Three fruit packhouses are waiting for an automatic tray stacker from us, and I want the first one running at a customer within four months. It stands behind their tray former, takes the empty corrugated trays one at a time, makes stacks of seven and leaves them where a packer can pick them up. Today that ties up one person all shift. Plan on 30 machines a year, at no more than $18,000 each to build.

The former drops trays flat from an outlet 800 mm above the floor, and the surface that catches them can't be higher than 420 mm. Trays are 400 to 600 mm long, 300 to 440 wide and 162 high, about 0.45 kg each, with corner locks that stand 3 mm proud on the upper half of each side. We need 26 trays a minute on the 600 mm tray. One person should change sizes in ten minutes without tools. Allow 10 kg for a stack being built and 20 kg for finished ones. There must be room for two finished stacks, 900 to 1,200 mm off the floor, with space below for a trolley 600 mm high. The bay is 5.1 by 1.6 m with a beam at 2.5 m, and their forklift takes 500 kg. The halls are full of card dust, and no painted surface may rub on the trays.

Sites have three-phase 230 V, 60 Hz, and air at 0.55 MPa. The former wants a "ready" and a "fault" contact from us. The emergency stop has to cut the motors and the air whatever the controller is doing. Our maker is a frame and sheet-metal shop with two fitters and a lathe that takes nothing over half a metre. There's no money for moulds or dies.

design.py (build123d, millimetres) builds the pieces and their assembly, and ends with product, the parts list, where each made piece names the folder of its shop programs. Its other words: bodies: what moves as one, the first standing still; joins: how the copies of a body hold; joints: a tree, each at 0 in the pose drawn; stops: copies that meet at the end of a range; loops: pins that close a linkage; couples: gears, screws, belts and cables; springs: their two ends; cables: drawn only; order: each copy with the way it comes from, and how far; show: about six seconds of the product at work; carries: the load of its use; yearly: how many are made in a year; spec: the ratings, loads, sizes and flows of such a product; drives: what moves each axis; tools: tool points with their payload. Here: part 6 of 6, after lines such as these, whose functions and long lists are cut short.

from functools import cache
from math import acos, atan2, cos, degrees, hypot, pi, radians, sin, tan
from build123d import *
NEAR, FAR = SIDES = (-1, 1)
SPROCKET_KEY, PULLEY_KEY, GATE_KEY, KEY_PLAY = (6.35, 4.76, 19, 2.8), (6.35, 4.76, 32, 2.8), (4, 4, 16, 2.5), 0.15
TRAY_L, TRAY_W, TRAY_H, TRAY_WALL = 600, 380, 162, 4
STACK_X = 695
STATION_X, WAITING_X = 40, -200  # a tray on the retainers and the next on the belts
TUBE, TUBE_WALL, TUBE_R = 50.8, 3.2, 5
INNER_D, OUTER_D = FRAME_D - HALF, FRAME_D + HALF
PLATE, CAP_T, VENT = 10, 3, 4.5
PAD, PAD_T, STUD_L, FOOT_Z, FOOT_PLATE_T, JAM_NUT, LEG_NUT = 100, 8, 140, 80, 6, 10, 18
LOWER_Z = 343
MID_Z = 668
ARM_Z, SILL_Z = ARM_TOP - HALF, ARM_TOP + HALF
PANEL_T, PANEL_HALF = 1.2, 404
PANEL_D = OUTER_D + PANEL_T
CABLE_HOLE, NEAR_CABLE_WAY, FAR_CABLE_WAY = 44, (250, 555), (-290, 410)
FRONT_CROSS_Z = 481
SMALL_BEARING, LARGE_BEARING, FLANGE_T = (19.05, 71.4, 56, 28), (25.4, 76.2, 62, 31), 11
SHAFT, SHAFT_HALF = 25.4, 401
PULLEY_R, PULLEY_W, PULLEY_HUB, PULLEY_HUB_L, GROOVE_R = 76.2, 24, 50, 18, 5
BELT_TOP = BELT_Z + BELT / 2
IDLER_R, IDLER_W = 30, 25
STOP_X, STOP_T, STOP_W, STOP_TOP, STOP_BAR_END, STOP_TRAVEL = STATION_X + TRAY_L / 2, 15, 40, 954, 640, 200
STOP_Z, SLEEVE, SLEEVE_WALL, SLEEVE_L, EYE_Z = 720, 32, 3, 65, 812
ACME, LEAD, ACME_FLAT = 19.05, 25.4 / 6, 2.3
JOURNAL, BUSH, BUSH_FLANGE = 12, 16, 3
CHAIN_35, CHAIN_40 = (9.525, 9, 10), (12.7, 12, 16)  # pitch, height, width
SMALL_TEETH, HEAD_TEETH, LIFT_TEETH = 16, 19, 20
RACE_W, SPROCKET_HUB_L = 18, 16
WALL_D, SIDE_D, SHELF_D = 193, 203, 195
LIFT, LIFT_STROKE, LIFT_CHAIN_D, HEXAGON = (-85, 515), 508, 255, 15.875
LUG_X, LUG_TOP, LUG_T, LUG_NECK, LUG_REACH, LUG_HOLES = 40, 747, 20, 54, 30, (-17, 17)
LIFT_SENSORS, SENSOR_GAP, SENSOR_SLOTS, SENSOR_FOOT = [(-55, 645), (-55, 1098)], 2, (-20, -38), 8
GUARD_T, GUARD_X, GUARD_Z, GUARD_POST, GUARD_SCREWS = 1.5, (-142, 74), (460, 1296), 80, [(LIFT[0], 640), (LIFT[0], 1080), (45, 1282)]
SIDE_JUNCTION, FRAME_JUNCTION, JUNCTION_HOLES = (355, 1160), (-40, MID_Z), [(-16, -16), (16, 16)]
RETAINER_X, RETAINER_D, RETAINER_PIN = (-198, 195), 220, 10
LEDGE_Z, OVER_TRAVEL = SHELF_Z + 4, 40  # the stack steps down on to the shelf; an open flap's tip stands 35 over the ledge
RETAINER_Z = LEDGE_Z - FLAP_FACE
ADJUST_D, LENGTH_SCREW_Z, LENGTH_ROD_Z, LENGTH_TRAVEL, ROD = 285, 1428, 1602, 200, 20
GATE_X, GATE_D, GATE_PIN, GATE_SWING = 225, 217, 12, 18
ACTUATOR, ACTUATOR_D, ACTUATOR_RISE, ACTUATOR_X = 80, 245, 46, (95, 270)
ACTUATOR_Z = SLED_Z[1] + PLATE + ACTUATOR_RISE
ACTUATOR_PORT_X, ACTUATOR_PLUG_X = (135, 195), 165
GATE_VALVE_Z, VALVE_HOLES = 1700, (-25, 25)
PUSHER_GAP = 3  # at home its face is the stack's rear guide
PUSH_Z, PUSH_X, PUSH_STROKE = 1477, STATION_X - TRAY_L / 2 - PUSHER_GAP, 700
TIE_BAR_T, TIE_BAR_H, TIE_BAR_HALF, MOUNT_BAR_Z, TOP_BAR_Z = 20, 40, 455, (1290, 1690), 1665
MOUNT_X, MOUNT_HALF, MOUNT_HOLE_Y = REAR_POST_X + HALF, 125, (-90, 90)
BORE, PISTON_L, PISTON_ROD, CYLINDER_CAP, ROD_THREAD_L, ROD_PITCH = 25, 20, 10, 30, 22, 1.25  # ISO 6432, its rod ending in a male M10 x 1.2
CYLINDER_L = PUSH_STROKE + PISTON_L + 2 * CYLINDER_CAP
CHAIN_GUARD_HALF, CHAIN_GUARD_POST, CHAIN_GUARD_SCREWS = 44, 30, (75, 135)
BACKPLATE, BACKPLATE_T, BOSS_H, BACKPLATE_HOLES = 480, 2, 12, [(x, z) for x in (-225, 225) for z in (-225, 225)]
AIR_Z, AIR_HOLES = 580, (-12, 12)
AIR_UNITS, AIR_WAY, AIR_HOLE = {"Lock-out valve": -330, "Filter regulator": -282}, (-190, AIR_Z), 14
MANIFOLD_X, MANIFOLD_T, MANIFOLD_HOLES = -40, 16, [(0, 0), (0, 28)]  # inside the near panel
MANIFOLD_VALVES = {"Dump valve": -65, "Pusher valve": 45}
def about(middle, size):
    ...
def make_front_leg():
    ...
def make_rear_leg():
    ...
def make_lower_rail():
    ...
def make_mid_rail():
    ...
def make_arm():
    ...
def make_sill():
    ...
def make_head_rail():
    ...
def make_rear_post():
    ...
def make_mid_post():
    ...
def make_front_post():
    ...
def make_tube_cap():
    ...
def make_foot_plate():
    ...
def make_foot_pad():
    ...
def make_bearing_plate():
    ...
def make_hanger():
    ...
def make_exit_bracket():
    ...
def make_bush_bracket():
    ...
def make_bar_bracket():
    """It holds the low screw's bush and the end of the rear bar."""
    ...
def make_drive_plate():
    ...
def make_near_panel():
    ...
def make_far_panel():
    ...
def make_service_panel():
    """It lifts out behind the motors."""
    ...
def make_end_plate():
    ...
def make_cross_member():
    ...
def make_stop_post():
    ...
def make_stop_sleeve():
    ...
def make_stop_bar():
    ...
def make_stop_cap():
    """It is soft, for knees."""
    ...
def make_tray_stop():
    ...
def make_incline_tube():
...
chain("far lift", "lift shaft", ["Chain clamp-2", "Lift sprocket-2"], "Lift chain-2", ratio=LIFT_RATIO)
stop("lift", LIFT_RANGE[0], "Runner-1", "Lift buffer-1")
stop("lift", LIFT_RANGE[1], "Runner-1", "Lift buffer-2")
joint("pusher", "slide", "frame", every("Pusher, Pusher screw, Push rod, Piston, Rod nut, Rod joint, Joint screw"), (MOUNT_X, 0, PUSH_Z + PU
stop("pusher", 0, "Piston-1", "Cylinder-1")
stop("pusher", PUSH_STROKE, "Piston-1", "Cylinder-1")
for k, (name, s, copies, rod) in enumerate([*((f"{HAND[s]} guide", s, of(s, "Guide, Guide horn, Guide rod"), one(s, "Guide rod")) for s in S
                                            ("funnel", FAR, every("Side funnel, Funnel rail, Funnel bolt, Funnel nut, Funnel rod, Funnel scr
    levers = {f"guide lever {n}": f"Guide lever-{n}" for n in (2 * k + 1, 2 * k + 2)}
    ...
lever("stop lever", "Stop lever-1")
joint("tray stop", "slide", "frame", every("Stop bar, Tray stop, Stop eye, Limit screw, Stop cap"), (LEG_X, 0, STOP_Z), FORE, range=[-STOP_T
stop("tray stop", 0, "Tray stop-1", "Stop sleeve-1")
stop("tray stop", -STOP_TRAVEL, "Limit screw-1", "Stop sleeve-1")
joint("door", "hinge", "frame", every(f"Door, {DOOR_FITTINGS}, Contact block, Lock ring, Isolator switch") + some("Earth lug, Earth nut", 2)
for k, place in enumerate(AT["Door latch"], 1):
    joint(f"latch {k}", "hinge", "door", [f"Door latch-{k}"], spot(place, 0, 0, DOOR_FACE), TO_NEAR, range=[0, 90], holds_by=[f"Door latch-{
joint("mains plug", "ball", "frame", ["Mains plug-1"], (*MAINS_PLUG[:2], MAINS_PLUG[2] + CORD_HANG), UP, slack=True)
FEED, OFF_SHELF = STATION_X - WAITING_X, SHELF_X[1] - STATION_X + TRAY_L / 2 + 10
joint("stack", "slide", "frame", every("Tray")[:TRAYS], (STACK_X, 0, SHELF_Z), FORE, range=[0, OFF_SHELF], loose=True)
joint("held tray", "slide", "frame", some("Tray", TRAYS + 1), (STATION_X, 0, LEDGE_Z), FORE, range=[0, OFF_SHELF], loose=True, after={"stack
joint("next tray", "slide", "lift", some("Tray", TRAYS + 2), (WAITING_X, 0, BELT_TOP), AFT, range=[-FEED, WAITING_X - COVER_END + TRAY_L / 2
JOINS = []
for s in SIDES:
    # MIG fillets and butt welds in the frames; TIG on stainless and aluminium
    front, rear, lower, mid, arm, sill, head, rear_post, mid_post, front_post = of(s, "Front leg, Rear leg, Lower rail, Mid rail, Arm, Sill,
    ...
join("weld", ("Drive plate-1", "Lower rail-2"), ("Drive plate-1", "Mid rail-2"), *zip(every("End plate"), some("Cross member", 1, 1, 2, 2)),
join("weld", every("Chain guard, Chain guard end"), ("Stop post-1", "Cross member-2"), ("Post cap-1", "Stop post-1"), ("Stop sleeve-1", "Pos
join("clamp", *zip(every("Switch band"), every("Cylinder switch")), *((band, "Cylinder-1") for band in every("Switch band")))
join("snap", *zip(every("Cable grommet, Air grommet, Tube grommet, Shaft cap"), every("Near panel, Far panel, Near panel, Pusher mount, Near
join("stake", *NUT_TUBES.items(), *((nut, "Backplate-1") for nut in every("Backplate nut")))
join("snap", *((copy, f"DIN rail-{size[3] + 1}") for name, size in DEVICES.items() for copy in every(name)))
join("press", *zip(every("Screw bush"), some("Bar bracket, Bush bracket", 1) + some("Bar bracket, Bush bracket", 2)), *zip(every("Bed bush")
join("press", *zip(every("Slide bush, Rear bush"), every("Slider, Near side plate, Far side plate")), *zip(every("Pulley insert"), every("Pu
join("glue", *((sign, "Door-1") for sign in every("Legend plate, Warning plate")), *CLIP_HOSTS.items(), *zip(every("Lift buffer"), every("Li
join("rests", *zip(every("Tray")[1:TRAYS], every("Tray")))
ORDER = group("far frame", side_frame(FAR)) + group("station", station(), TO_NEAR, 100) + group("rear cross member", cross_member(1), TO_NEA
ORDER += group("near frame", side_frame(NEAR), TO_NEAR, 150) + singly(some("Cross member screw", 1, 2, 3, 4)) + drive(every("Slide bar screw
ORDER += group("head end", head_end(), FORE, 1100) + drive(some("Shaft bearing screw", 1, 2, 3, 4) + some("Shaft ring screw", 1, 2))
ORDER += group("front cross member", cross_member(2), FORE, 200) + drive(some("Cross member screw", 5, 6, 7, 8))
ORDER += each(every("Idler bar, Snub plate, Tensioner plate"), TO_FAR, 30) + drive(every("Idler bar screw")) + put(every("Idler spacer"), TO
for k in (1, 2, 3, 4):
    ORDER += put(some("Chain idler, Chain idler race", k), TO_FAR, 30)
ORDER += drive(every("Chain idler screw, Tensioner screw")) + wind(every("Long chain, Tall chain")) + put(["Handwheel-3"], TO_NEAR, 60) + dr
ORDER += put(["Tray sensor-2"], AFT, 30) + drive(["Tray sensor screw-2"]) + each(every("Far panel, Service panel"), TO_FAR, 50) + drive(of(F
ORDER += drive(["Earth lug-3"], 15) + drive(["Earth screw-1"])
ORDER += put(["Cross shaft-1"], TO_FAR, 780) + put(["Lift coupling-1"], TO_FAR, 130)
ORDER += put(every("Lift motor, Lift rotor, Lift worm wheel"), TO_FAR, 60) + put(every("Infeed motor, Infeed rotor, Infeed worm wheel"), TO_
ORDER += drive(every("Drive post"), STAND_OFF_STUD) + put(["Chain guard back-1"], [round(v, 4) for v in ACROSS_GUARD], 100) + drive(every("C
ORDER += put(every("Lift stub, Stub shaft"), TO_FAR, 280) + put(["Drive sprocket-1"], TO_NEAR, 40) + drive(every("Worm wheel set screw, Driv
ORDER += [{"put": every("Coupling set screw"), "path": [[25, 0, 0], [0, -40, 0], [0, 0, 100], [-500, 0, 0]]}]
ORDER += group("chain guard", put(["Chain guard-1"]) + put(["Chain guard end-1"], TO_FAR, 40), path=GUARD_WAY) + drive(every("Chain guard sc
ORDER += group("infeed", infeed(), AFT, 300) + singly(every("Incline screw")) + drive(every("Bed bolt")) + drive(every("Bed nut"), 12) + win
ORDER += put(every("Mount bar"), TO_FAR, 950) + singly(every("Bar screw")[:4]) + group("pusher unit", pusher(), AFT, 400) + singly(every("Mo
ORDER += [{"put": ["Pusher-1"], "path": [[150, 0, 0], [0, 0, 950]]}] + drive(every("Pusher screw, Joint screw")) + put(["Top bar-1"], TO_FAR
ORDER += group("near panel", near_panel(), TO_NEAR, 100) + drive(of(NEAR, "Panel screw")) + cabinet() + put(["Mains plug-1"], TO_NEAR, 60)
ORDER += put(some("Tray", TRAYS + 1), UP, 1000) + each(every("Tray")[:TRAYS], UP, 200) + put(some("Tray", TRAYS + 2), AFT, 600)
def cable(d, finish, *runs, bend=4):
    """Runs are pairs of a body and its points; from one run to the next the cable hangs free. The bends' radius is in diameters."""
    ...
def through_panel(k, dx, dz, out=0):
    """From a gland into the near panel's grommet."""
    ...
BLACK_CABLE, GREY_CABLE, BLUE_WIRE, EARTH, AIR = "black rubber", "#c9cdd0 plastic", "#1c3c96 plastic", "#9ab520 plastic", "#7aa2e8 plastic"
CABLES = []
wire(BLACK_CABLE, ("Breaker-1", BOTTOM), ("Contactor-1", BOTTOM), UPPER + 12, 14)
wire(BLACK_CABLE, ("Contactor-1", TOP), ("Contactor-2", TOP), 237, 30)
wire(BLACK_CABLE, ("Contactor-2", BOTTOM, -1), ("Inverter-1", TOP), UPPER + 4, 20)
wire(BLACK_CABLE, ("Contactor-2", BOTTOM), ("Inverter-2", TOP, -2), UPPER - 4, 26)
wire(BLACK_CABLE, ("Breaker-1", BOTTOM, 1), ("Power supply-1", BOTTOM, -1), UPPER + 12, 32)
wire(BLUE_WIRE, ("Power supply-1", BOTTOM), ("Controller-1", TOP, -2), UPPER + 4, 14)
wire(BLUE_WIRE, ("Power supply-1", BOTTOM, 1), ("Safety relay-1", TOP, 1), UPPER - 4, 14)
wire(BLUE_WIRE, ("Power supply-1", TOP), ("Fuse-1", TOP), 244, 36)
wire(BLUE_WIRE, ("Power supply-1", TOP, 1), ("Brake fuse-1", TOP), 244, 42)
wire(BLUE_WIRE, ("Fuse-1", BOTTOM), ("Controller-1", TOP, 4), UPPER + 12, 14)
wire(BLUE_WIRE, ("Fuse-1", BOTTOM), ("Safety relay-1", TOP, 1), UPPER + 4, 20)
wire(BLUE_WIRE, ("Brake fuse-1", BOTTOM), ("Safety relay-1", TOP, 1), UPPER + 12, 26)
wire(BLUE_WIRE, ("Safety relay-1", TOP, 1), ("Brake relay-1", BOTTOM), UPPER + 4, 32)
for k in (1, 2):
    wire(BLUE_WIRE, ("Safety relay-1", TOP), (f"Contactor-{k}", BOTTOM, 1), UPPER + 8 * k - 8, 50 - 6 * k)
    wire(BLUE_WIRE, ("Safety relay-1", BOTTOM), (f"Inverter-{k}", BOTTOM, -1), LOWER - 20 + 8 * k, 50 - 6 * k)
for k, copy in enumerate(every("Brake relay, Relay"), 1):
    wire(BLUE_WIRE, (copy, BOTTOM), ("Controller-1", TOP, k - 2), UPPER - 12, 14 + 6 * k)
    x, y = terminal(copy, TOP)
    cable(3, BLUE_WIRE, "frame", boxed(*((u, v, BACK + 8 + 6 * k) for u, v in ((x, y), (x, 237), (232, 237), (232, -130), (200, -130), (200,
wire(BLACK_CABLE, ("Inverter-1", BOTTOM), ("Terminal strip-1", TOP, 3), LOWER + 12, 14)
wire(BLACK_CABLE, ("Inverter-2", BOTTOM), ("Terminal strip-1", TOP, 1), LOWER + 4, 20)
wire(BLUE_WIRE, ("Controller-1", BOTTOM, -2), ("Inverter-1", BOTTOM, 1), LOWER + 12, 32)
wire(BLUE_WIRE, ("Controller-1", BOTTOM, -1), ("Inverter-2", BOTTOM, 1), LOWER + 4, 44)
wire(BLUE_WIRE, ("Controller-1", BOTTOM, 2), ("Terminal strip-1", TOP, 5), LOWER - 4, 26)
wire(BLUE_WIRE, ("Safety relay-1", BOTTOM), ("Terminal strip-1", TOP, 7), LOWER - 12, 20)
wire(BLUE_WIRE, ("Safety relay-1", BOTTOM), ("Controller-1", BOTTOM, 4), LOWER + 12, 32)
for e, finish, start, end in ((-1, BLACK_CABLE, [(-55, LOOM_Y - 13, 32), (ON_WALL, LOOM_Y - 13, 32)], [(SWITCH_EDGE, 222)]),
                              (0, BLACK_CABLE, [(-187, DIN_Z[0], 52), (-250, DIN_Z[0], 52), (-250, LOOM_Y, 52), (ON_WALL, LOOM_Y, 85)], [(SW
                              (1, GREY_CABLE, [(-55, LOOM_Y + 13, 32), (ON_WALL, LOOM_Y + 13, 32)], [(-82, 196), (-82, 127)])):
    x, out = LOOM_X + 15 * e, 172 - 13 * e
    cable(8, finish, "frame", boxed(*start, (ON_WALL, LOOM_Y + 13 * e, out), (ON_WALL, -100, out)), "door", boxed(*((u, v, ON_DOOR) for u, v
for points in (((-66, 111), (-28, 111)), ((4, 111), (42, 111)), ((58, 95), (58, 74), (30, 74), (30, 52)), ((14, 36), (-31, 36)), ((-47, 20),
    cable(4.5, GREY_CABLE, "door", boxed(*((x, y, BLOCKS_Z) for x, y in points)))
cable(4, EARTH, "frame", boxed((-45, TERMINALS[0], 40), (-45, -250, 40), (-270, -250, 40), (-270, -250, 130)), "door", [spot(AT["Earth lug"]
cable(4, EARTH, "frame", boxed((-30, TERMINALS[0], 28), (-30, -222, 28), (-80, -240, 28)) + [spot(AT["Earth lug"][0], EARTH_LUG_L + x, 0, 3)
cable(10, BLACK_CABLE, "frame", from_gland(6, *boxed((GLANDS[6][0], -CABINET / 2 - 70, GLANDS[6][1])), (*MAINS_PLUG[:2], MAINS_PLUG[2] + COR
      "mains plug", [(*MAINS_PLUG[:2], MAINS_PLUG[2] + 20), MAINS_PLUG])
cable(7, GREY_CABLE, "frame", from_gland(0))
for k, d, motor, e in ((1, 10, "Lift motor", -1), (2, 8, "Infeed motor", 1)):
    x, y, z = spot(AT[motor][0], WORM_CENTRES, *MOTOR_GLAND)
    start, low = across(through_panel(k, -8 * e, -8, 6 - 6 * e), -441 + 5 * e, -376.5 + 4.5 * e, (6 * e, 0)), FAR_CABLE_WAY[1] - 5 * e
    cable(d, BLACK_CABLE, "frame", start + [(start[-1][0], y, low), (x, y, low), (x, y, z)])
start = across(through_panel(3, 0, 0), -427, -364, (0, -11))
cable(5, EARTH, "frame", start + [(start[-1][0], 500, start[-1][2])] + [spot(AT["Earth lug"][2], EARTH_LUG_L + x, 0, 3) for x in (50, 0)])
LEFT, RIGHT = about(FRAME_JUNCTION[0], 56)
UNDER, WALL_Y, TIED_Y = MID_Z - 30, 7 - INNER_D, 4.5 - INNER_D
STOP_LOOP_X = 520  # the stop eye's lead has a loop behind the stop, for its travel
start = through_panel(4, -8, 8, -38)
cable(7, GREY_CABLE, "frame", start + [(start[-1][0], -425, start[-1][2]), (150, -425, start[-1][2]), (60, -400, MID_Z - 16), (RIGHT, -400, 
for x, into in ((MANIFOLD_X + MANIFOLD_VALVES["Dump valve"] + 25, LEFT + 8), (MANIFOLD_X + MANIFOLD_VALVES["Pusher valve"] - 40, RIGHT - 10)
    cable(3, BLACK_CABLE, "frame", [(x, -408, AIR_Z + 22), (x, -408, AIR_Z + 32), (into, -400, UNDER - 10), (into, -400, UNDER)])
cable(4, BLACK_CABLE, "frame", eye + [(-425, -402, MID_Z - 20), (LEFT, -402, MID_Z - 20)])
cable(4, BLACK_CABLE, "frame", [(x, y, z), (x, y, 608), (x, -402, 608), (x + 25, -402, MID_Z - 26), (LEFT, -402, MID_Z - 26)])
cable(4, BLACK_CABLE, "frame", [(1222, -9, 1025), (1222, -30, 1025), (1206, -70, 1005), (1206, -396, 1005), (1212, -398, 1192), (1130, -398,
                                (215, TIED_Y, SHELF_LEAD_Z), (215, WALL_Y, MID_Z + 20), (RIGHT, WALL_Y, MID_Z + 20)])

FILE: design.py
cable(5, GREY_CABLE, "frame", [(RIGHT, WALL_Y, MID_Z), (200, WALL_Y, MID_Z), (200, WALL_Y, 392), (415, -390, 392), (411, -390, FRONT_CROSS_Z + 6), (411, -30, FRONT_CROSS_Z + 6), (411, -30, 530), (392, -30, 570),
                                (392, -30, STOP_Z), (STOP_LOOP_X, -30, STOP_Z), (STOP_LOOP_X, -15, STOP_Z + 38)],
      "tray stop", [(STOP_LOOP_X - 40, 0, EYE_Z - 15), (STOP_X + STOP_T + 24, 0, EYE_Z - 15)])

# The pusher's switch leads and air tubes leave its cover through the mount.
def to_pusher(k, end, *inside):
    y, z = TUBE_WAY[0] + (-7, 7)[k % 2], PUSH_Z + TUBE_WAY[1] + (7, -7)[k // 2]
    x, up, lane = -590 + 8 * k, PUSHER_LANE_X - 12 + 8 * k, WALL_Y + 2.5
    return [*end, (up, lane, end[-1][2]), (up, lane, SILL_Z - 12 + 8 * k), (x, lane, SILL_Z - 12 + 8 * k), (x, -330, MOUNT_BAR_Z[0]), (x, y, MOUNT_BAR_Z[0]), (x + 30, y, z), (MOUNT_X - 40, y, z), *inside]


FRONT_PORT, REAR_PORT = (MOUNT_X - PLATE - back for back in (CYLINDER_CAP / 2, CYLINDER_L - CYLINDER_CAP / 2))
for k, (back, way) in enumerate(zip(SWITCH_BACK, (-1, 1))):
    x = MOUNT_X - PLATE - back + way * SWITCH_L / 2
    turn = [(x - 25, -45, PUSH_Z - 20), (x - 25, -SWITCH_OUT, PUSH_Z)] if way < 0 else [(x + 60, -63, PUSH_Z - 48), (x + 25, -SWITCH_OUT, PUSH_Z)]
    cable(3, BLACK_CABLE, "frame", to_pusher(k, [(LEFT, WALL_Y + 2.5, MID_Z + 8 + 8 * k)], *turn, (x, -SWITCH_OUT, PUSH_Z)))
for k, (x, turn) in enumerate(((FRONT_PORT, [(-735, -77, PUSH_Z - 62), (-735, -20, PUSH_Z - 70)]), (REAR_PORT, [(REAR_PORT, -63, PUSH_Z - 62)])), 2):
    port = MANIFOLD_X + MANIFOLD_VALVES["Pusher valve"] + 20 * k - 25
    end = [(port, -425, AIR_Z + 22), (port, -425, AIR_Z + 36), (port, WALL_Y + 2.5, 642), (port, WALL_Y + 2.5, 700 + 8 * k)]
    cable(6, AIR, "frame", to_pusher(k, end, *turn, (x, 0, PUSH_Z - 70), (x, 0, PUSH_Z - 30)))

# The air set
cable(6, GREY_CABLE, "frame", [(AIR_UNITS["Lock-out valve"] + 15, -PANEL_D - 23, AIR_Z), (AIR_UNITS["Filter regulator"] - 22, -PANEL_D - 23, AIR_Z)])
cable(6, GREY_CABLE, "frame", [(AIR_UNITS["Filter regulator"] + 22, -PANEL_D - 26, AIR_Z), (AIR_WAY[0], -PANEL_D - 26, AIR_Z), (AIR_WAY[0], -430, AIR_Z), (MANIFOLD_X - 100, -430, AIR_Z)])

# To the lift sides, with a hanging loop for the width adjustment
JUNCTION_D, (JUNCTION_UNDER, JUNCTION_TOP) = SIDE_D + JUNCTION_T / 2, about(SIDE_JUNCTION[1], 60)
VALVE_X = LENGTH_ROD_X[1] + VALVE_T / 2


def into_box(s):
    return [(SIDE_JUNCTION[0] + 12, s * (JUNCTION_D + 6), z) for z in (1075, JUNCTION_UNDER)]


def out_of_box(s, x):
    return [(SIDE_JUNCTION[0] + x, s * JUNCTION_D, z) for z in (JUNCTION_TOP, 1215)]


def riser(x):
    """Past the near mid rail and up the panel, to where the loop hangs from."""
    return [(x, WALL_Y, 625), (x, WALL_Y, 715), (x, 6.5 - OUTER_D, 790), (x, 6.5 - OUTER_D, 1125), (x, -345, 1125), (x, -345, 1080)]


def valve_air(s):
    return [(VALVE_X - 6, s * 322, 1080), (VALVE_X - 6, s * 322, 1540), (VALVE_X, s * ADJUST_D, 1615), (VALVE_X, s * ADJUST_D, GATE_VALVE_Z - 43)]


start = through_panel(5, 8, 8, -38)
cable(7, GREY_CABLE, "frame", start + [(start[-1][0], -415, start[-1][2])] + riser(RISER_X + 5), "near side", into_box(NEAR))
for k, ((x, z), dodge) in enumerate(zip(LIFT_SENSORS[::-1], ([(-55, SENSOR_WAY_Z + 4)], [(-55, 990), (-41.5, 1030), (-41.5, 1125), (-47, 1150), (-47, SENSOR_WAY_Z - 4)]))):
    over = [(x, z + 9), *dodge, (104 - 8 * k, dodge[-1][1]), (104 - 8 * k, 1100 - 6 * k), (340 + 10 * k, 1100 - 6 * k), (340 + 10 * k, JUNCTION_UNDER)]
    cable(4, BLACK_CABLE, "near side", [(u, -SIDE_D - 4, v) for u, v in over])
cable(6, AIR, "frame", [(MANIFOLD_X + 105, -455, AIR_Z + 10), (170, -455, AIR_Z + 10), (RISER_X - 5, -425, AIR_Z + 5)] + riser(RISER_X - 5)[:-1]
      + [(RISER_X - 5, -345, 1035), (285, -334, 1035)], "near side", valve_air(NEAR))
for d, finish, start, e, sag, end in ((6, GREY_CABLE, [(LEFT, -392, MID_Z - 6), (-230, -392, MID_Z - 6)], 0, [(375, 300, 905)], into_box(FAR)),
                                      (6, AIR, [(MANIFOLD_X - 105, -455, AIR_Z - 16), (-240, -455, AIR_Z - 16), (-240, -392, 510)], 8, [], valve_air(FAR))):
    rear = [(start[-1][0], -392, 400 + e), (-390 - e, -330, 376), (-390 - e, 300, 376), (-335, 380, 380), (-280, 406, LOWER_Z + e)]
    leg_run = [(345 - e, 406, LOWER_Z + e), (372 - e, 385, 400), (347 - e, 392, 470), (347 - e, 392, 545), (402 - e, 397, 610), (402 - e, 398, 705), (402 - e, 405, 745), (402 - e, 405, 880), (375 - e, 370, 930)]
    cable(d, finish, "frame", start + rear + leg_run + sag, "far side", end)

# From each side's box to its gate valve and to its actuator's switches, and from the valve to the actuator, with loops for the length adjustment.
# A tube rises from the valve and hangs under the actuator: its port on the valve, its rise, where it drops, and the loop's plane and bottom.
TUBE_LOOPS = [(ADJUST_D + 12, 50, 280, 332, 1655), (ADJUST_D - 12, 70, 300, 341, 1685)]
for s in SIDES:
    port_d, top = ACTUATOR_D + 53, GATE_VALVE_Z + 43
    cable(4, GREY_CABLE, f"{HAND[s]} side", out_of_box(s, 0) + [(VALVE_X + 4, s * d, z) for d, z in ((332, 1250), (332, GATE_VALVE_Z - 20), (ADJUST_D + 22, GATE_VALVE_Z - 20))])
    cable(4, GREY_CABLE, f"{HAND[s]} side", out_of_box(s, 12) + [(VALVE_X + 10, s * 336, 1250), (VALVE_X + 10, s * 336, 1640), (260, s * 360, 1655), (120, s * 360, 1670)],
          f"{HAND[s]} sled", [(ACTUATOR_PLUG_X, s * d, ACTUATOR_Z) for d in (port_d + 12, port_d)])
    for x, (valve_d, rise, drop_x, loop_d, low) in zip(ACTUATOR_PORT_X[::-1], TUBE_LOOPS):
        hanging = [(VALVE_X, valve_d, top), (VALVE_X, valve_d, top + rise), (drop_x, loop_d, top + rise), (drop_x, loop_d, low), ((drop_x + x) / 2, loop_d, low)]
        into_port = [(x, loop_d, ACTUATOR_Z - 36), (x, loop_d, ACTUATOR_Z), (x, port_d, ACTUATOR_Z)]
        cable(6, AIR, f"{HAND[s]} side", [(u, s * d, z) for u, d, z in hanging], f"{HAND[s]} sled", [(u, s * d, z) for u, d, z in into_port], bend=5)


# ---------------------------------------------------------------- one cycle: open the gates, push out, feed, lift on to the retainers

def retainers(angle):
    return {f"{hand} {end} retainer": angle for hand in HAND.values() for end in ("rear", "front")}


def gates(angle):
    return {f"{hand} gate": angle for hand in HAND.values()}


def at_flaps(angle):
    """The rising tray's rim has swung the flaps so far."""
    rim = RETAINER_Z + (RETAINER_D - TRAY_W / 2) * tan(radians(angle)) + RETAINER_PIN / 2 / cos(radians(angle))
    return {"lift": int(rim - TRAY_H - BELT_TOP - 0.5), **retainers(angle)}


def pushed(mm):
    """The held tray has gone so far."""
    return {"pusher": PUSHER_GAP + mm, "held tray": mm, "stack": max(0, mm - STACK_GAP)}


TO_LEDGE = LEDGE_Z - BELT_TOP
STACK_GAP = STACK_X - STATION_X - TRAY_L - 1
SHOW = [
    {"move": gates(GATE_SWING), "seconds": 0.3},
    {"move": pushed(0), "seconds": 0.1},
    {"move": pushed(STACK_GAP), "seconds": 0.2},
    {"move": pushed(PUSH_STROKE - PUSHER_GAP), "seconds": 1.5},
    {"move": {"pusher": 0}, "seconds": 1.5},
    {"move": {**gates(0), "infeed": round(degrees(FEED / PULLEY_R)), "next tray": -FEED}, "seconds": 0.5},
    {"move": at_flaps(0), "seconds": 0.4},
    *({"move": at_flaps(angle), "seconds": 0.1} for angle in (18, 34, 48)),
    {"move": {"lift": TO_LEDGE + OVER_TRAVEL}, "seconds": 0.6},
    {"move": retainers(0), "seconds": 0.2},
    {"move": {"lift": TO_LEDGE}, "seconds": 0.3},
]


if __name__ == "__main__":
    assembly = Compound(children=[
        *[place * make_front_leg() for place in AT["Front leg"]],  # Front leg
        *[place * make_rear_leg() for place in AT["Rear leg"]],  # Rear leg
        *[place * make_lower_rail() for place in AT["Lower rail"]],  # Lower rail
        *[place * make_mid_rail() for place in AT["Mid rail"]],  # Mid rail
        *[place * make_arm() for place in AT["Arm"]],  # Arm
        *[place * make_sill() for place in AT["Sill"]],  # Sill
        *[place * make_head_rail() for place in AT["Head rail"]],  # Head rail
        *[place * make_rear_post() for place in AT["Rear post"]],  # Rear post
        *[place * make_mid_post() for place in AT["Mid post"]],  # Mid post
        *[place * make_front_post() for place in AT["Front post"]],  # Front post
        *[place * make_tube_cap() for place in AT["Tube cap"]],  # Tube cap
        *[place * make_foot_plate() for place in AT["Foot plate"]],  # Foot plate
        *[place * make_foot_pad() for place in AT["Foot pad"]],  # Foot pad
        *[place * make_foot_stud() for place in AT["Foot stud"]],  # Foot stud
        *[place * make_nut(20, 30, LEG_NUT) for place in AT["Leg nut"]],  # Leg nut
        *[place * make_nut(20, 30, JAM_NUT) for place in AT["Foot nut"]],  # Foot nut
        *[place * make_bearing_plate() for place in AT["Bearing plate"]],  # Bearing plate
        *[place * make_hanger() for place in AT["Hanger"]],  # Hanger
        *[place * make_exit_bracket() for place in AT["Exit bracket"]],  # Exit bracket
        *[place * make_bush_bracket() for place in AT["Bush bracket"]],  # Bush bracket
        *[place * make_bar_bracket() for place in AT["Bar bracket"]],  # Bar bracket
        AT["Drive plate"][0] * make_drive_plate(),  # Drive plate-1
        AT["Near panel"][0] * make_near_panel(),  # Near panel-1
        AT["Far panel"][0] * make_far_panel(),  # Far panel-1
        *[place * make_button_screw(8, 16) for place in AT["Panel screw"]],  # Panel screw
        AT["Service panel"][0] * make_service_panel(),  # Service panel-1
        *[place * make_button_screw(8, 16) for place in AT["Service screw"]],  # Service screw
        *[place * make_cross_member() for place in AT["Cross member"]],  # Cross member
        *[place * make_end_plate() for place in AT["End plate"]],  # End plate
        *[place * make_cap_screw(8, 25) for place in AT["Cross member screw"]],  # Cross member screw
        AT["Stop post"][0] * make_stop_post(),  # Stop post-1
        AT["Post cap"][0] * make_tube_cap(),  # Post cap-1
        AT["Stop sleeve"][0] * make_stop_sleeve(),  # Stop sleeve-1
        AT["Stop bar"][0] * make_stop_bar(),  # Stop bar-1
        AT["Tray stop"][0] * make_tray_stop(),  # Tray stop-1
        AT["Stop eye"][0] * make_stop_eye(),  # Stop eye-1
        AT["Limit screw"][0] * make_cap_screw(6, 12),  # Limit screw-1
        AT["Stop cap"][0] * make_stop_cap(),  # Stop cap-1
        AT["Sleeve nut"][0] * make_nut(6, 10, 5.2),  # Sleeve nut-1
        AT["Stop lever"][0] * make_clamp_lever(),  # Stop lever-1
        *[place * make_incline_tube() for place in AT["Incline tube"]],  # Incline tube
        AT["Near table tube"][0] * make_near_table_tube(),  # Near table tube-1
        AT["Far table tube"][0] * make_far_table_tube(),  # Far table tube-1
        *[place * make_end_leg() for place in AT["End leg"]],  # End leg
        *[place * make_tail_leg() for place in AT["Tail leg"]],  # Tail leg
        *[place * make_tube_cap() for place in AT["Table cap"]],  # Table cap
        *[place * make_end_plate() for place in AT["Incline plate"]],  # Incline plate
        *[place * make_cap_screw(8, 25) for place in AT["Incline screw"]],  # Incline screw
        *[place * make_tie_tab() for place in AT["Tie tab"]],  # Tie tab
        AT["Tie rod"][0] * make_tie_rod(),  # Tie rod-1
        *[place * make_cap_screw(8, 25) for place in AT["Tie screw"]],  # Tie screw
        *[place * make_cross_bar() for place in AT["Cross bar"]],  # Cross bar
        *[place * make_cap_screw(8, 40) for place in AT["Cross bar screw"]],  # Cross bar screw
        *[place * make_rivet_nut(8, TUBE_WALL) for place in AT["M8 rivet nut"]],  # M8 rivet nut
        *[place * make_rivet_nut(4, TUBE_WALL) for place in AT["M4 rivet nut"]],  # M4 rivet nut
        *[place * make_rivet_nut(6, TUBE_WALL) for place in AT["M6 rivet nut"]],  # M6 rivet nut
        *[place * make_belt_rail() for place in AT["Belt rail"]],  # Belt rail
        *[place * make_incline_strip() for place in AT["Incline strip"]],  # Incline strip
        *[place * make_rail_plug() for place in AT["Rail plug"]],  # Rail plug
        *[place * make_washer() for place in AT["Strip washer"]],  # Strip washer
        *[place * make_cap_screw(6, 70) for place in AT["Strip screw"]],  # Strip screw
        *[place * make_cap_screw(6, 25) for place in AT["Strip end screw"]],  # Strip end screw
        *[place * make_bed_plate() for place in AT["Bed plate"]],  # Bed plate
        *[place * make_cap_screw(6, 45) for place in AT["Bed bolt"]],  # Bed bolt
        *[place * make_lock_nut() for place in AT["Bed nut"]],  # Bed nut
        *[place * make_bush(SHAFT, SHAFT_BUSH, 0.08, 0.22) for place in AT["Bed bush"]],  # Bed bush
        *[place * make_collar(SHAFT) for place in AT["Shaft collar"]],  # Shaft collar
        *[place * make_set_screw(8) for place in AT["Shaft collar screw"]],  # Shaft collar screw
        *[place * make_level_strip() for place in AT["Level strip"]],  # Level strip
        *[place * make_cap_screw(5, 30) for place in AT["Level strip screw"]],  # Level strip screw
        *[place * make_belt_idler() for place in AT["Belt idler"]],  # Belt idler
        *[place * make_idler_race(8, IDLER_W) for place in AT["Belt idler race"]],  # Belt idler race
        *[place * make_cap_screw(8, 35) for place in AT["Belt idler screw"]],  # Belt idler screw
        AT["Conveyor shaft"][0] * make_conveyor_shaft(),  # Conveyor shaft-1
        AT["Tail shaft"][0] * make_tail_shaft(),  # Tail shaft-1
        *[place * make_pulley() for place in AT["Pulley"]],  # Pulley
        *[place * make_key(PULLEY_KEY) for place in AT["Pulley key"]],  # Pulley key
        *[place * make_insert() for place in AT["Pulley insert"]],  # Pulley insert
        *[place * make_set_screw(10) for place in AT["Pulley set screw"]],  # Pulley set screw
        *[place * make_bearing_housing(LARGE_BEARING) for place in AT["Shaft bearing"]],  # Shaft bearing
        *[place * make_bearing_ring(LARGE_BEARING) for place in AT["Shaft bearing ring"]],  # Shaft bearing ring
        *[place * make_cap_screw(8, 20) for place in AT["Shaft bearing screw"]],  # Shaft bearing screw
        *[place * make_set_screw(6) for place in AT["Shaft ring screw"]],  # Shaft ring screw
        *[place * make_belt() for place in AT["Belt"]],  # Belt
        AT["Head sprocket"][0] * make_sprocket(CHAIN_35, HEAD_TEETH, SHAFT),  # Head sprocket-1
        AT["Head key"][0] * make_key(SPROCKET_KEY),  # Head key-1
        AT["Head set screw"][0] * make_set_screw(6),  # Head set screw-1
        AT["Drive sprocket"][0] * make_sprocket(CHAIN_35, SMALL_TEETH, HEXAGON),  # Drive sprocket-1
        AT["Drive set screw"][0] * make_set_screw(8),  # Drive set screw-1
        AT["Infeed chain"][0] * make_infeed_chain(),  # Infeed chain-1
        AT["Stub shaft"][0] * make_stub_shaft(),  # Stub shaft-1
        AT["Infeed motor"][0] * make_infeed_motor(),  # Infeed motor-1
        AT["Infeed worm wheel"][0] * make_worm_wheel(),  # Infeed worm wheel-1
        AT["Infeed rotor"][0] * make_rotor(INFEED_MOTOR_L),  # Infeed rotor-1
        AT["Lift motor"][0] * make_lift_motor(),  # Lift motor-1
        AT["Lift worm wheel"][0] * make_worm_wheel(),  # Lift worm wheel-1
        AT["Lift rotor"][0] * make_rotor(LIFT_MOTOR_L),  # Lift rotor-1
        *[place * make_set_screw(8) for place in AT["Worm wheel set screw"]],  # Worm wheel set screw
        *[place * make_cap_screw(8, 20) for place in AT["Motor screw"]],  # Motor screw
        AT["Chain guard"][0] * make_chain_guard(),  # Chain guard-1
        AT["Chain guard end"][0] * make_chain_guard_end(),  # Chain guard end-1
        AT["Chain guard back"][0] * make_chain_guard_back(),  # Chain guard back-1
        *[place * make_stand_off(GUARD_POST) for place in AT["Drive post"]],  # Drive post
        *[place * make_stand_off(CHAIN_GUARD_POST) for place in AT["Chain guard post"]],  # Chain guard post
        *[place * make_button_screw(6, 12) for place in AT["Chain guard screw"]],  # Chain guard screw
        *[place * make_table_rail() for place in AT["Table rail"]],  # Table rail
        *[place * make_button_screw(6, 16) for place in AT["Table rail screw"]],  # Table rail screw
        *[place * make_roller() for place in AT["Roller"]],  # Roller
        *[place * make_roller_axle() for place in AT["Roller axle"]],  # Roller axle
        *[place * make_roller_band() for place in AT["Roller band"]],  # Roller band
        AT["Table band"][0] * make_table_band(),  # Table band-1
        AT["End bar"][0] * make_end_bar(),  # End bar-1
        *[place * make_lock_washer(8) for place in AT["End bar lock washer"]],  # End bar lock washer
        *[place * make_button_screw(8, 16) for place in AT["End bar screw"]],  # End bar screw
        AT["Backstop"][0] * make_backstop(),  # Backstop-1
        *[place * make_button_screw(6, 16) for place in AT["Backstop screw"]],  # Backstop screw
        AT["Backstop rail"][0] * make_backstop_rail(),  # Backstop rail-1
        *[place * make_button_screw(6, 16) for place in AT["Backstop bolt"]],  # Backstop bolt
        *[place * make_lock_nut() for place in AT["Backstop nut"]],  # Backstop nut
        AT["Side funnel"][0] * make_side_funnel(),  # Side funnel-1
        AT["Funnel rail"][0] * make_funnel_rail(),  # Funnel rail-1
        *[place * make_button_screw(6, 16) for place in AT["Funnel bolt"]],  # Funnel bolt
        *[place * make_lock_nut() for place in AT["Funnel nut"]],  # Funnel nut
        *[place * make_funnel_rod() for place in AT["Funnel rod"]],  # Funnel rod
        *[place * make_sunk_screw(6, 20) for place in AT["Funnel screw"]],  # Funnel screw
        *[place * make_guide() for place in AT["Guide"]],  # Guide
        *[place * make_guide_horn() for place in AT["Guide horn"]],  # Guide horn
        *[place * make_guide_rod() for place in AT["Guide rod"]],  # Guide rod
        *[place * make_clamp_post() for place in AT["Clamp post"]],  # Clamp post
        *[place * make_tall_clamp_post() for place in AT["Tall clamp post"]],  # Tall clamp post
        *[place * make_cap_screw(6, 25) for place in AT["Clamp post screw"]],  # Clamp post screw
        *[place * make_clamp_lever() for place in AT["Guide lever"]],  # Guide lever
        *[place * make_tray_sensor() for place in AT["Tray sensor"]],  # Tray sensor
        *[place * make_cap_screw(4, 30) for place in AT["Tray sensor screw"]],  # Tray sensor screw
        AT["Near side plate"][0] * make_near_side_plate(),  # Near side plate-1
        AT["Far side plate"][0] * make_far_side_plate(),  # Far side plate-1
        *[place * make_nut_bracket() for place in AT["Nut bracket"]],  # Nut bracket
        *[place * make_cap_screw(8, 20) for place in AT["Nut bracket screw"]],  # Nut bracket screw
        *[place * make_retainer_flap() for place in AT["Retainer flap"]],  # Retainer flap
        *[place * make_retainer_pin() for place in AT["Retainer pin"]],  # Retainer pin
        *[place * make_retainer_spring() for place in AT["Retainer spring"]],  # Retainer spring
        *[place * make_retainer_block() for place in AT["Retainer block"]],  # Retainer block
        *[place * make_cap_screw(5, 35) for place in AT["Retainer screw"]],  # Retainer screw
        *[place * make_profile_rail() for place in AT["Profile rail"]],  # Profile rail
        *[place * make_cap_screw(5, 16) for place in AT["Rail screw"]],  # Rail screw
        *[place * make_runner() for place in AT["Runner"]],  # Runner
        *[place * make_lift_stop() for place in AT["Lift stop"]],  # Lift stop
        *[place * make_cap_screw(5, 35) for place in AT["Lift stop screw"]],  # Lift stop screw
        *[place * make_lift_buffer() for place in AT["Lift buffer"]],  # Lift buffer
        *[place * make_lift_carriage() for place in AT["Lift carriage"]],  # Lift carriage
        *[place * make_cap_screw(5, 16) for place in AT["Runner screw"]],  # Runner screw
        *[place * make_lug() for place in AT["Lug"]],  # Lug
        *[place * make_cap_screw(6, 25) for place in AT["Lug screw"]],  # Lug screw
        *[place * make_chain_pad() for place in AT["Chain pad"]],  # Chain pad
        *[place * make_chain_clamp() for place in AT["Chain clamp"]],  # Chain clamp
        *[place * make_cap_screw(5, 35) for place in AT["Chain clamp screw"]],  # Chain clamp screw
        *[place * make_bearing_housing(LARGE_BEARING) for place in AT["Hub bearing"]],  # Hub bearing
        *[place * make_bearing_ring(LARGE_BEARING) for place in AT["Hub bearing ring"]],  # Hub bearing ring
        *[place * make_set_screw(6) for place in AT["Hub ring screw"]],  # Hub ring screw
        *[place * make_cap_screw(8, 20) for place in AT["Hub bearing screw"]],  # Hub bearing screw
        *[place * make_lift_hub() for place in AT["Lift hub"]],  # Lift hub
        *[place * make_sprocket(CHAIN_40, LIFT_TEETH, SHAFT) for place in AT["Lift sprocket"]],  # Lift sprocket
        *[place * make_key(SPROCKET_KEY) for place in AT["Lift key"]],  # Lift key
        *[place * make_set_screw(6) for place in AT["Lift set screw"]],  # Lift set screw
        *[place * make_idler_sprocket(CHAIN_40, LIFT_TEETH) for place in AT["Lift idler"]],  # Lift idler
        *[place * make_idler_race(10, RACE_W) for place in AT["Lift idler race"]],  # Lift idler race
        *[place * make_take_up() for place in AT["Take up"]],  # Take up
        *[place * make_cap_screw(8, 20) for place in AT["Take up screw"]],  # Take up screw
        *[place * make_lift_spacer() for place in AT["Lift spacer"]],  # Lift spacer
        *[place * make_cap_screw(10, 60) for place in AT["Lift idler screw"]],  # Lift idler screw
        *[place * make_lift_chain() for place in AT["Lift chain"]],  # Lift chain
        AT["Cross shaft"][0] * make_cross_shaft(),  # Cross shaft-1
        AT["Lift coupling"][0] * make_coupling(),  # Lift coupling-1
        *[place * make_set_screw(8) for place in AT["Coupling set screw"]],  # Coupling set screw
        AT["Lift stub"][0] * make_lift_stub(),  # Lift stub-1
        *[place * make_lift_sensor() for place in AT["Lift sensor"]],  # Lift sensor
        *[place * make_cap_screw(4, 16) for place in AT["Lift sensor screw"]],  # Lift sensor screw
        *[place * make_junction_box() for place in AT["Junction box"]],  # Junction box
        AT["Frame box"][0] * make_junction_box(),  # Frame box-1
        *[place * make_cap_screw(4, 35) for place in AT["Side box screw"]],  # Side box screw
        *[place * make_cap_screw(4, 40) for place in AT["Frame box screw"]],  # Frame box screw
        AT["Near guard"][0] * make_near_guard(),  # Near guard-1
        AT["Far guard"][0] * make_far_guard(),  # Far guard-1
        *[place * make_guard_top() for place in AT["Guard top"]],  # Guard top
        *[place * make_guard_top() for place in AT["Guard bottom"]],  # Guard bottom
        *[place * make_guard_back() for place in AT["Guard back"]],  # Guard back
        AT["Shaft cap"][0] * make_shaft_cap(),  # Shaft cap-1
        *[place * make_stand_off(GUARD_POST) for place in AT["Guard post"]],  # Guard post
        *[place * make_button_screw(6, 12) for place in AT["Guard screw"]],  # Guard screw
        *[place * make_rear_support() for place in AT["Rear support"]],  # Rear support
        *[place * make_front_support() for place in AT["Front support"]],  # Front support
        *[place * make_sunk_screw(8, 25) for place in AT["Support screw"]],  # Support screw
        *[place * make_bearing_housing(SMALL_BEARING) for place in AT["Length bearing"]],  # Length bearing
        *[place * make_bearing_ring(SMALL_BEARING) for place in AT["Length bearing ring"]],  # Length bearing ring
        *[place * make_set_screw(6) for place in AT["Length ring screw"]],  # Length ring screw
        *[place * make_cap_screw(8, 20) for place in AT["Length bearing screw"]],  # Length bearing screw
        *[place * make_length_screw() for place in AT["Length screw"]],  # Length screw
        *[place * make_length_rod() for place in AT["Length rod"]],  # Length rod
        *[place * make_set_screw(8) for place in AT["Rod set screw"]],  # Rod set screw
        *[place * make_collar(ACME) for place in AT["Length collar"]],  # Length collar
        *[place * make_set_screw(8) for place in AT["Length collar screw"]],  # Length collar screw
        *[place * make_position_dial() for place in AT["Position dial"]],  # Position dial
        *[place * make_cap_screw(4, 45) for place in AT["Dial screw"]],  # Dial screw
        *[place * make_handwheel() for place in AT["Handwheel"]],  # Handwheel
        *[place * make_set_screw(12) for place in AT["Handwheel set screw"]],  # Handwheel set screw
        *[place * make_gate_sled() for place in AT["Gate sled"]],  # Gate sled
        *[place * make_ball_bushing() for place in AT["Ball bushing"]],  # Ball bushing
        *[place * make_length_nut() for place in AT["Length nut"]],  # Length nut
        *[place * make_cap_screw(6, 20) for place in AT["Sled screw"]],  # Sled screw
        *[place * make_pivot_block() for place in AT["Pivot block"]],  # Pivot block
        *[place * make_cap_screw(5, 25) for place in AT["Pivot screw"]],  # Pivot screw
        *[place * make_gate_pin() for place in AT["Gate pin"]],  # Gate pin
        *[place * make_key(GATE_KEY) for place in AT["Gate key"]],  # Gate key
        AT["Near gate"][0] * make_near_gate(),  # Near gate-1
        AT["Far gate"][0] * make_far_gate(),  # Far gate-1
        *[place * make_gate_deck() for place in AT["Gate deck"]],  # Gate deck
        *[place * make_button_screw(5, 20) for place in AT["Deck screw"]],  # Deck screw
        *[place * make_gate_actuator() for place in AT["Gate actuator"]],  # Gate actuator
        *[place * make_actuator_hub() for place in AT["Actuator hub"]],  # Actuator hub
        *[place * make_set_screw(6) for place in AT["Actuator set screw"]],  # Actuator set screw
        *[place * make_cap_screw(6, 20) for place in AT["Actuator screw"]],  # Actuator screw
        *[place * make_actuator_hood() for place in AT["Actuator hood"]],  # Actuator hood
        *[place * make_lock_washer(5) for place in AT["Hood lock washer"]],  # Hood lock washer
        *[place * make_button_screw(5, 10) for place in AT["Hood screw"]],  # Hood screw
        *[place * make_gate_valve() for place in AT["Gate valve"]],  # Gate valve
        *[place * make_cap_screw(4, 35) for place in AT["Gate valve screw"]],  # Gate valve screw
        AT["Exit screw"][0] * make_exit_screw(),  # Exit screw-1
        AT["Shelf screw"][0] * make_shelf_screw(),  # Shelf screw-1
        *[place * make_rear_screw() for place in AT["Rear screw"]],  # Rear screw
        *[place * make_width_nut() for place in AT["Width nut"]],  # Width nut

        *[place * make_cap_screw(6, 20) for place in AT["Rear nut screw"]],  # Rear nut screw
        *[place * make_cap_screw(6, 35) for place in AT["Exit nut screw"]],  # Exit nut screw
        *[place * make_cap_screw(6, 25) for place in AT["Shelf nut screw"]],  # Shelf nut screw
        *[place * make_collar(ACME) for place in AT["Screw collar"]],  # Screw collar
        *[place * make_set_screw(8) for place in AT["Screw collar screw"]],  # Screw collar screw
        *[place * make_bearing_housing(SMALL_BEARING) for place in AT["Width bearing"]],  # Width bearing
        *[place * make_bearing_ring(SMALL_BEARING) for place in AT["Width bearing ring"]],  # Width bearing ring
        *[place * make_set_screw(6) for place in AT["Width ring screw"]],  # Width ring screw
        *[place * make_cap_screw(8, 20) for place in AT["Width bearing screw"]],  # Width bearing screw
        *[place * make_bush(JOURNAL, BUSH, 0.04, 0.08) for place in AT["Screw bush"]],  # Screw bush
        *[place * make_sprocket(CHAIN_35, SMALL_TEETH, ACME) for place in AT["Width sprocket"]],  # Width sprocket
        *[place * make_set_screw(8) for place in AT["Width set screw"]],  # Width set screw
        AT["Idler bar"][0] * make_idler_bar(),  # Idler bar-1
        AT["Snub plate"][0] * make_snub_plate(),  # Snub plate-1
        AT["Tensioner plate"][0] * make_tensioner_plate(),  # Tensioner plate-1
        *[place * make_cap_screw(8, 25) for place in AT["Idler bar screw"]],  # Idler bar screw
        *[place * make_idler_sprocket(CHAIN_35, SMALL_TEETH) for place in AT["Chain idler"]],  # Chain idler
        *[place * make_idler_race(8, RACE_W) for place in AT["Chain idler race"]],  # Chain idler race
        *[place * make_idler_spacer() for place in AT["Idler spacer"]],  # Idler spacer
        *[place * make_cap_screw(8, 55) for place in AT["Chain idler screw"]],  # Chain idler screw
        AT["Tensioner screw"][0] * make_cap_screw(8, 30),  # Tensioner screw-1
        AT["Long chain"][0] * make_long_chain(),  # Long chain-1
        AT["Tall chain"][0] * make_tall_chain(),  # Tall chain-1
        *[place * make_slide_bar() for place in AT["Slide bar"]],  # Slide bar
        AT["Rear bar"][0] * make_rear_bar(),  # Rear bar-1
        *[place * make_slide_bush() for place in AT["Slide bush"]],  # Slide bush
        *[place * make_slide_bush() for place in AT["Rear bush"]],  # Rear bush
        *[place * make_cap_screw(8, 25) for place in AT["Slide bar screw"]],  # Slide bar screw
        *[place * make_slider() for place in AT["Slider"]],  # Slider
        *[place * make_rail_tab() for place in AT["Rail tab"]],  # Rail tab
        *[place * make_cap_screw(5, 16) for place in AT["Rail tab screw"]],  # Rail tab screw
        AT["Near shelf rail"][0] * make_near_shelf_rail(),  # Near shelf rail-1
        AT["Far shelf rail"][0] * make_far_shelf_rail(),  # Far shelf rail-1
        AT["Top bar"][0] * make_top_bar(),  # Top bar-1
        *[place * make_mount_bar() for place in AT["Mount bar"]],  # Mount bar
        *[place * make_cap_screw(8, 35) for place in AT["Bar screw"]],  # Bar screw
        AT["Pusher mount"][0] * make_pusher_mount(),  # Pusher mount-1
        *[place * make_cap_screw(8, 30) for place in AT["Mount screw"]],  # Mount screw
        *[place * make_push_bearing() for place in AT["Push bearing"]],  # Push bearing
        AT["Tube grommet"][0] * make_grommet(TUBE_HOLE, PLATE),  # Tube grommet-1
        *[place * make_cap_screw(5, 16) for place in AT["Push bearing screw"]],  # Push bearing screw
        *[place * make_push_rod() for place in AT["Push rod"]],  # Push rod
        AT["Cylinder"][0] * make_cylinder(),  # Cylinder-1
        AT["Piston"][0] * make_piston(),  # Piston-1
        AT["Rod nut"][0] * make_nut(10, 16, 5),  # Rod nut-1
        AT["Rod joint"][0] * make_rod_joint(),  # Rod joint-1
        *[place * make_sunk_screw(6, 16) for place in AT["Joint screw"]],  # Joint screw
        AT["Cylinder nut"][0] * make_nut(22, 32, 10),  # Cylinder nut-1
        *[place * make_cylinder_switch() for place in AT["Cylinder switch"]],  # Cylinder switch
        *[place * make_switch_band() for place in AT["Switch band"]],  # Switch band
        AT["Pusher"][0] * make_pusher(),  # Pusher-1
        *[place * make_sunk_screw(6, 20) for place in AT["Pusher screw"]],  # Pusher screw
        *[place * make_cover_half() for place in AT["Cover half"]],  # Cover half
        AT["Cover end"][0] * make_cover_end(),  # Cover end-1
        *[place * make_lock_washer(5) for place in AT["Cover lock washer"]],  # Cover lock washer
        *[place * make_button_screw(5, 10) for place in AT["Cover screw"]],  # Cover screw
        AT["Enclosure"][0] * make_enclosure(),  # Enclosure-1
        AT["Door"][0] * make_door(),  # Door-1
        *[place * make_button_screw(8, 20) for place in AT["Cabinet screw"]],  # Cabinet screw
        *[place * make_door_latch() for place in AT["Door latch"]],  # Door latch
        *[place * make_gland() for place in AT["Cable gland"]],  # Cable gland
        AT["Mains plug"][0] * make_mains_plug(),  # Mains plug-1
        AT["Backplate"][0] * make_backplate(),  # Backplate-1
        *[place * make_lock_washer(6) for place in AT["Backplate lock washer"]],  # Backplate lock washer
        *[place * make_button_screw(6, 12) for place in AT["Backplate screw"]],  # Backplate screw
        *[place * make_din_rail() for place in AT["DIN rail"]],  # DIN rail
        *[place * make_duct() for place in AT["Duct"]],  # Duct
        *[place * make_rivet_nut(4, BACKPLATE_T) for place in AT["Backplate nut"]],  # Backplate nut
        *[place * make_button_screw(4, 12) for place in AT["DIN rail screw"]],  # DIN rail screw
        AT["Breaker"][0] * make_device("Breaker"),  # Breaker-1
        *[place * make_device("Contactor") for place in AT["Contactor"]],  # Contactor
        AT["Power supply"][0] * make_device("Power supply"),  # Power supply-1
        *[place * make_device("Relay") for place in AT["Relay"]],  # Relay
        AT["Fuse"][0] * make_device("Fuse"),  # Fuse-1
        AT["Brake fuse"][0] * make_device("Brake fuse"),  # Brake fuse-1
        AT["Brake relay"][0] * make_device("Brake relay"),  # Brake relay-1
        *[place * make_device("Inverter") for place in AT["Inverter"]],  # Inverter
        AT["Controller"][0] * make_device("Controller"),  # Controller-1
        AT["Safety relay"][0] * make_device("Safety relay"),  # Safety relay-1
        AT["Terminal strip"][0] * make_device("Terminal strip"),  # Terminal strip-1
        AT["Ready lamp"][0] * make_mushroom(30),  # Ready lamp-1
        AT["Start button"][0] * make_mushroom(29),  # Start button-1
        AT["Stop button"][0] * make_push_button(),  # Stop button-1
        AT["Reset button"][0] * make_push_button(),  # Reset button-1
        AT["Emergency stop"][0] * make_mushroom(40),  # Emergency stop-1
        AT["Counter"][0] * make_counter(),  # Counter-1
        AT["Blanking plug"][0] * make_blanking_plug(),  # Blanking plug-1
        AT["Isolator"][0] * make_isolator(),  # Isolator-1
        AT["Stop disc"][0] * make_stop_disc(),  # Stop disc-1
        *[place * make_control_back(32, 45) for place in AT["Contact block"]],  # Contact block
        AT["Lock ring"][0] * make_control_back(28, 6),  # Lock ring-1
        AT["Isolator switch"][0] * make_control_back(56, 60),  # Isolator switch-1
        *[place * make_earth_lug() for place in AT["Earth lug"]],  # Earth lug
        *[place * make_nut(6, 10, 5.2) for place in AT["Earth nut"]],  # Earth nut
        AT["Earth screw"][0] * make_button_screw(6, 10),  # Earth screw-1
        *[place * make_sign(36, 17) for place in AT["Legend plate"]],  # Legend plate
        AT["Warning plate"][0] * make_sign(96, 92),  # Warning plate-1
        AT["Lock-out valve"][0] * make_lock_out_valve(),  # Lock-out valve-1
        AT["Filter regulator"][0] * make_filter_regulator(),  # Filter regulator-1
        *[place * make_cap_screw(5, 55) for place in AT["Air set screw"]],  # Air set screw
        *[place * make_nut(5, 8, 4.7) for place in AT["Air set nut"]],  # Air set nut
        AT["Manifold"][0] * make_manifold(),  # Manifold-1
        *[place * make_button_screw(6, 12) for place in AT["Manifold screw"]],  # Manifold screw
        AT["Dump valve"][0] * make_dump_valve(),  # Dump valve-1
        AT["Pusher valve"][0] * make_pusher_valve(),  # Pusher valve-1
        *[place * make_cap_screw(5, 55) for place in AT["Valve screw"]],  # Valve screw
        *[place * make_grommet(CABLE_HOLE, PANEL_T) for place in AT["Cable grommet"]],  # Cable grommet
        AT["Air grommet"][0] * make_grommet(AIR_HOLE, PANEL_T),  # Air grommet-1
        *[place * make_cable_clip(8, 8) for place in AT["Cable clip"]],  # Cable clip
        *[place * make_cable_clip(20, 12) for place in AT["Loom clip"]],  # Loom clip
        *[place * make_cable_clip(44, 14) for place in AT["Wide clip"]],  # Wide clip
        *[place * make_tray() for place in AT["Tray"]],  # Tray
    ])

product = {
    "name": "Automatic tray stacker",
    "yearly": 30,
    "pieces": PIECES,
    "bodies": BODIES,
    "joins": JOINS,
    "joints": JOINTS,
    "stops": STOPS,
    "loops": LOOPS,
    "couples": COUPLES,
    "springs": SPRINGS,
    "cables": CABLES,
    "order": ORDER,
    "show": SHOW,
    # Infeed: 0.98 N m through a 10:1 worm at 80% and a 16:19 chain; the belts run at 1.17 m/s.
    # Lift: 2.0 N m through a 10:1 worm at 80% to sprockets of 40.6 radius; it passes the flaps and sets down at 300 mm/s.
    # Up and down take 1.5 s, and the next tray's 650 mm from the hold eye 0.7 s, 0.2 of them while the lugs sink: 2 s a tray.
    # Gates and pusher take 3.2 s a stack, 1.2 of them while the lugs sink and the next tray runs in: stacks of seven are made at 26 trays a minute.
    # Peaks are the inverters' limit of 150%, and for the pusher 0.55 MPa on its whole piston.
    "drives": [
        {"joint": "infeed", "by": ["Infeed motor-1", "Infeed rotor-1"], "rated": 9.3, "peak": 14, "speed": 880, "brake": False},
        {"joint": "lift", "by": ["Lift motor-1", "Lift rotor-1"], "rated": 390, "peak": 590, "speed": 740, "brake": True},
        {"joint": "pusher", "by": ["Cylinder-1", "Piston-1"], "rated": 190, "peak": 270, "speed": 500, "brake": False},
        *({"joint": f"{HAND[s]} gate", "by": of(s, "Gate actuator, Actuator hub"), "rated": 6, "peak": 8, "speed": 90, "brake": False} for s in SIDES),
    ],
    "tools": [{"on": "Lug-1", "at": [STATION_X, LUG_REACH / 2 - TRAY_W / 2, LUG_TOP], "payload_kg": 10}],
    "carries": [{"on": ["Near shelf rail-1", "Far shelf rail-1"], "newtons": 200}, {"on": every("Retainer flap"), "newtons": 100}],
    "spec": {"grams": 415000, "volts": 230, "watts": 800},
}
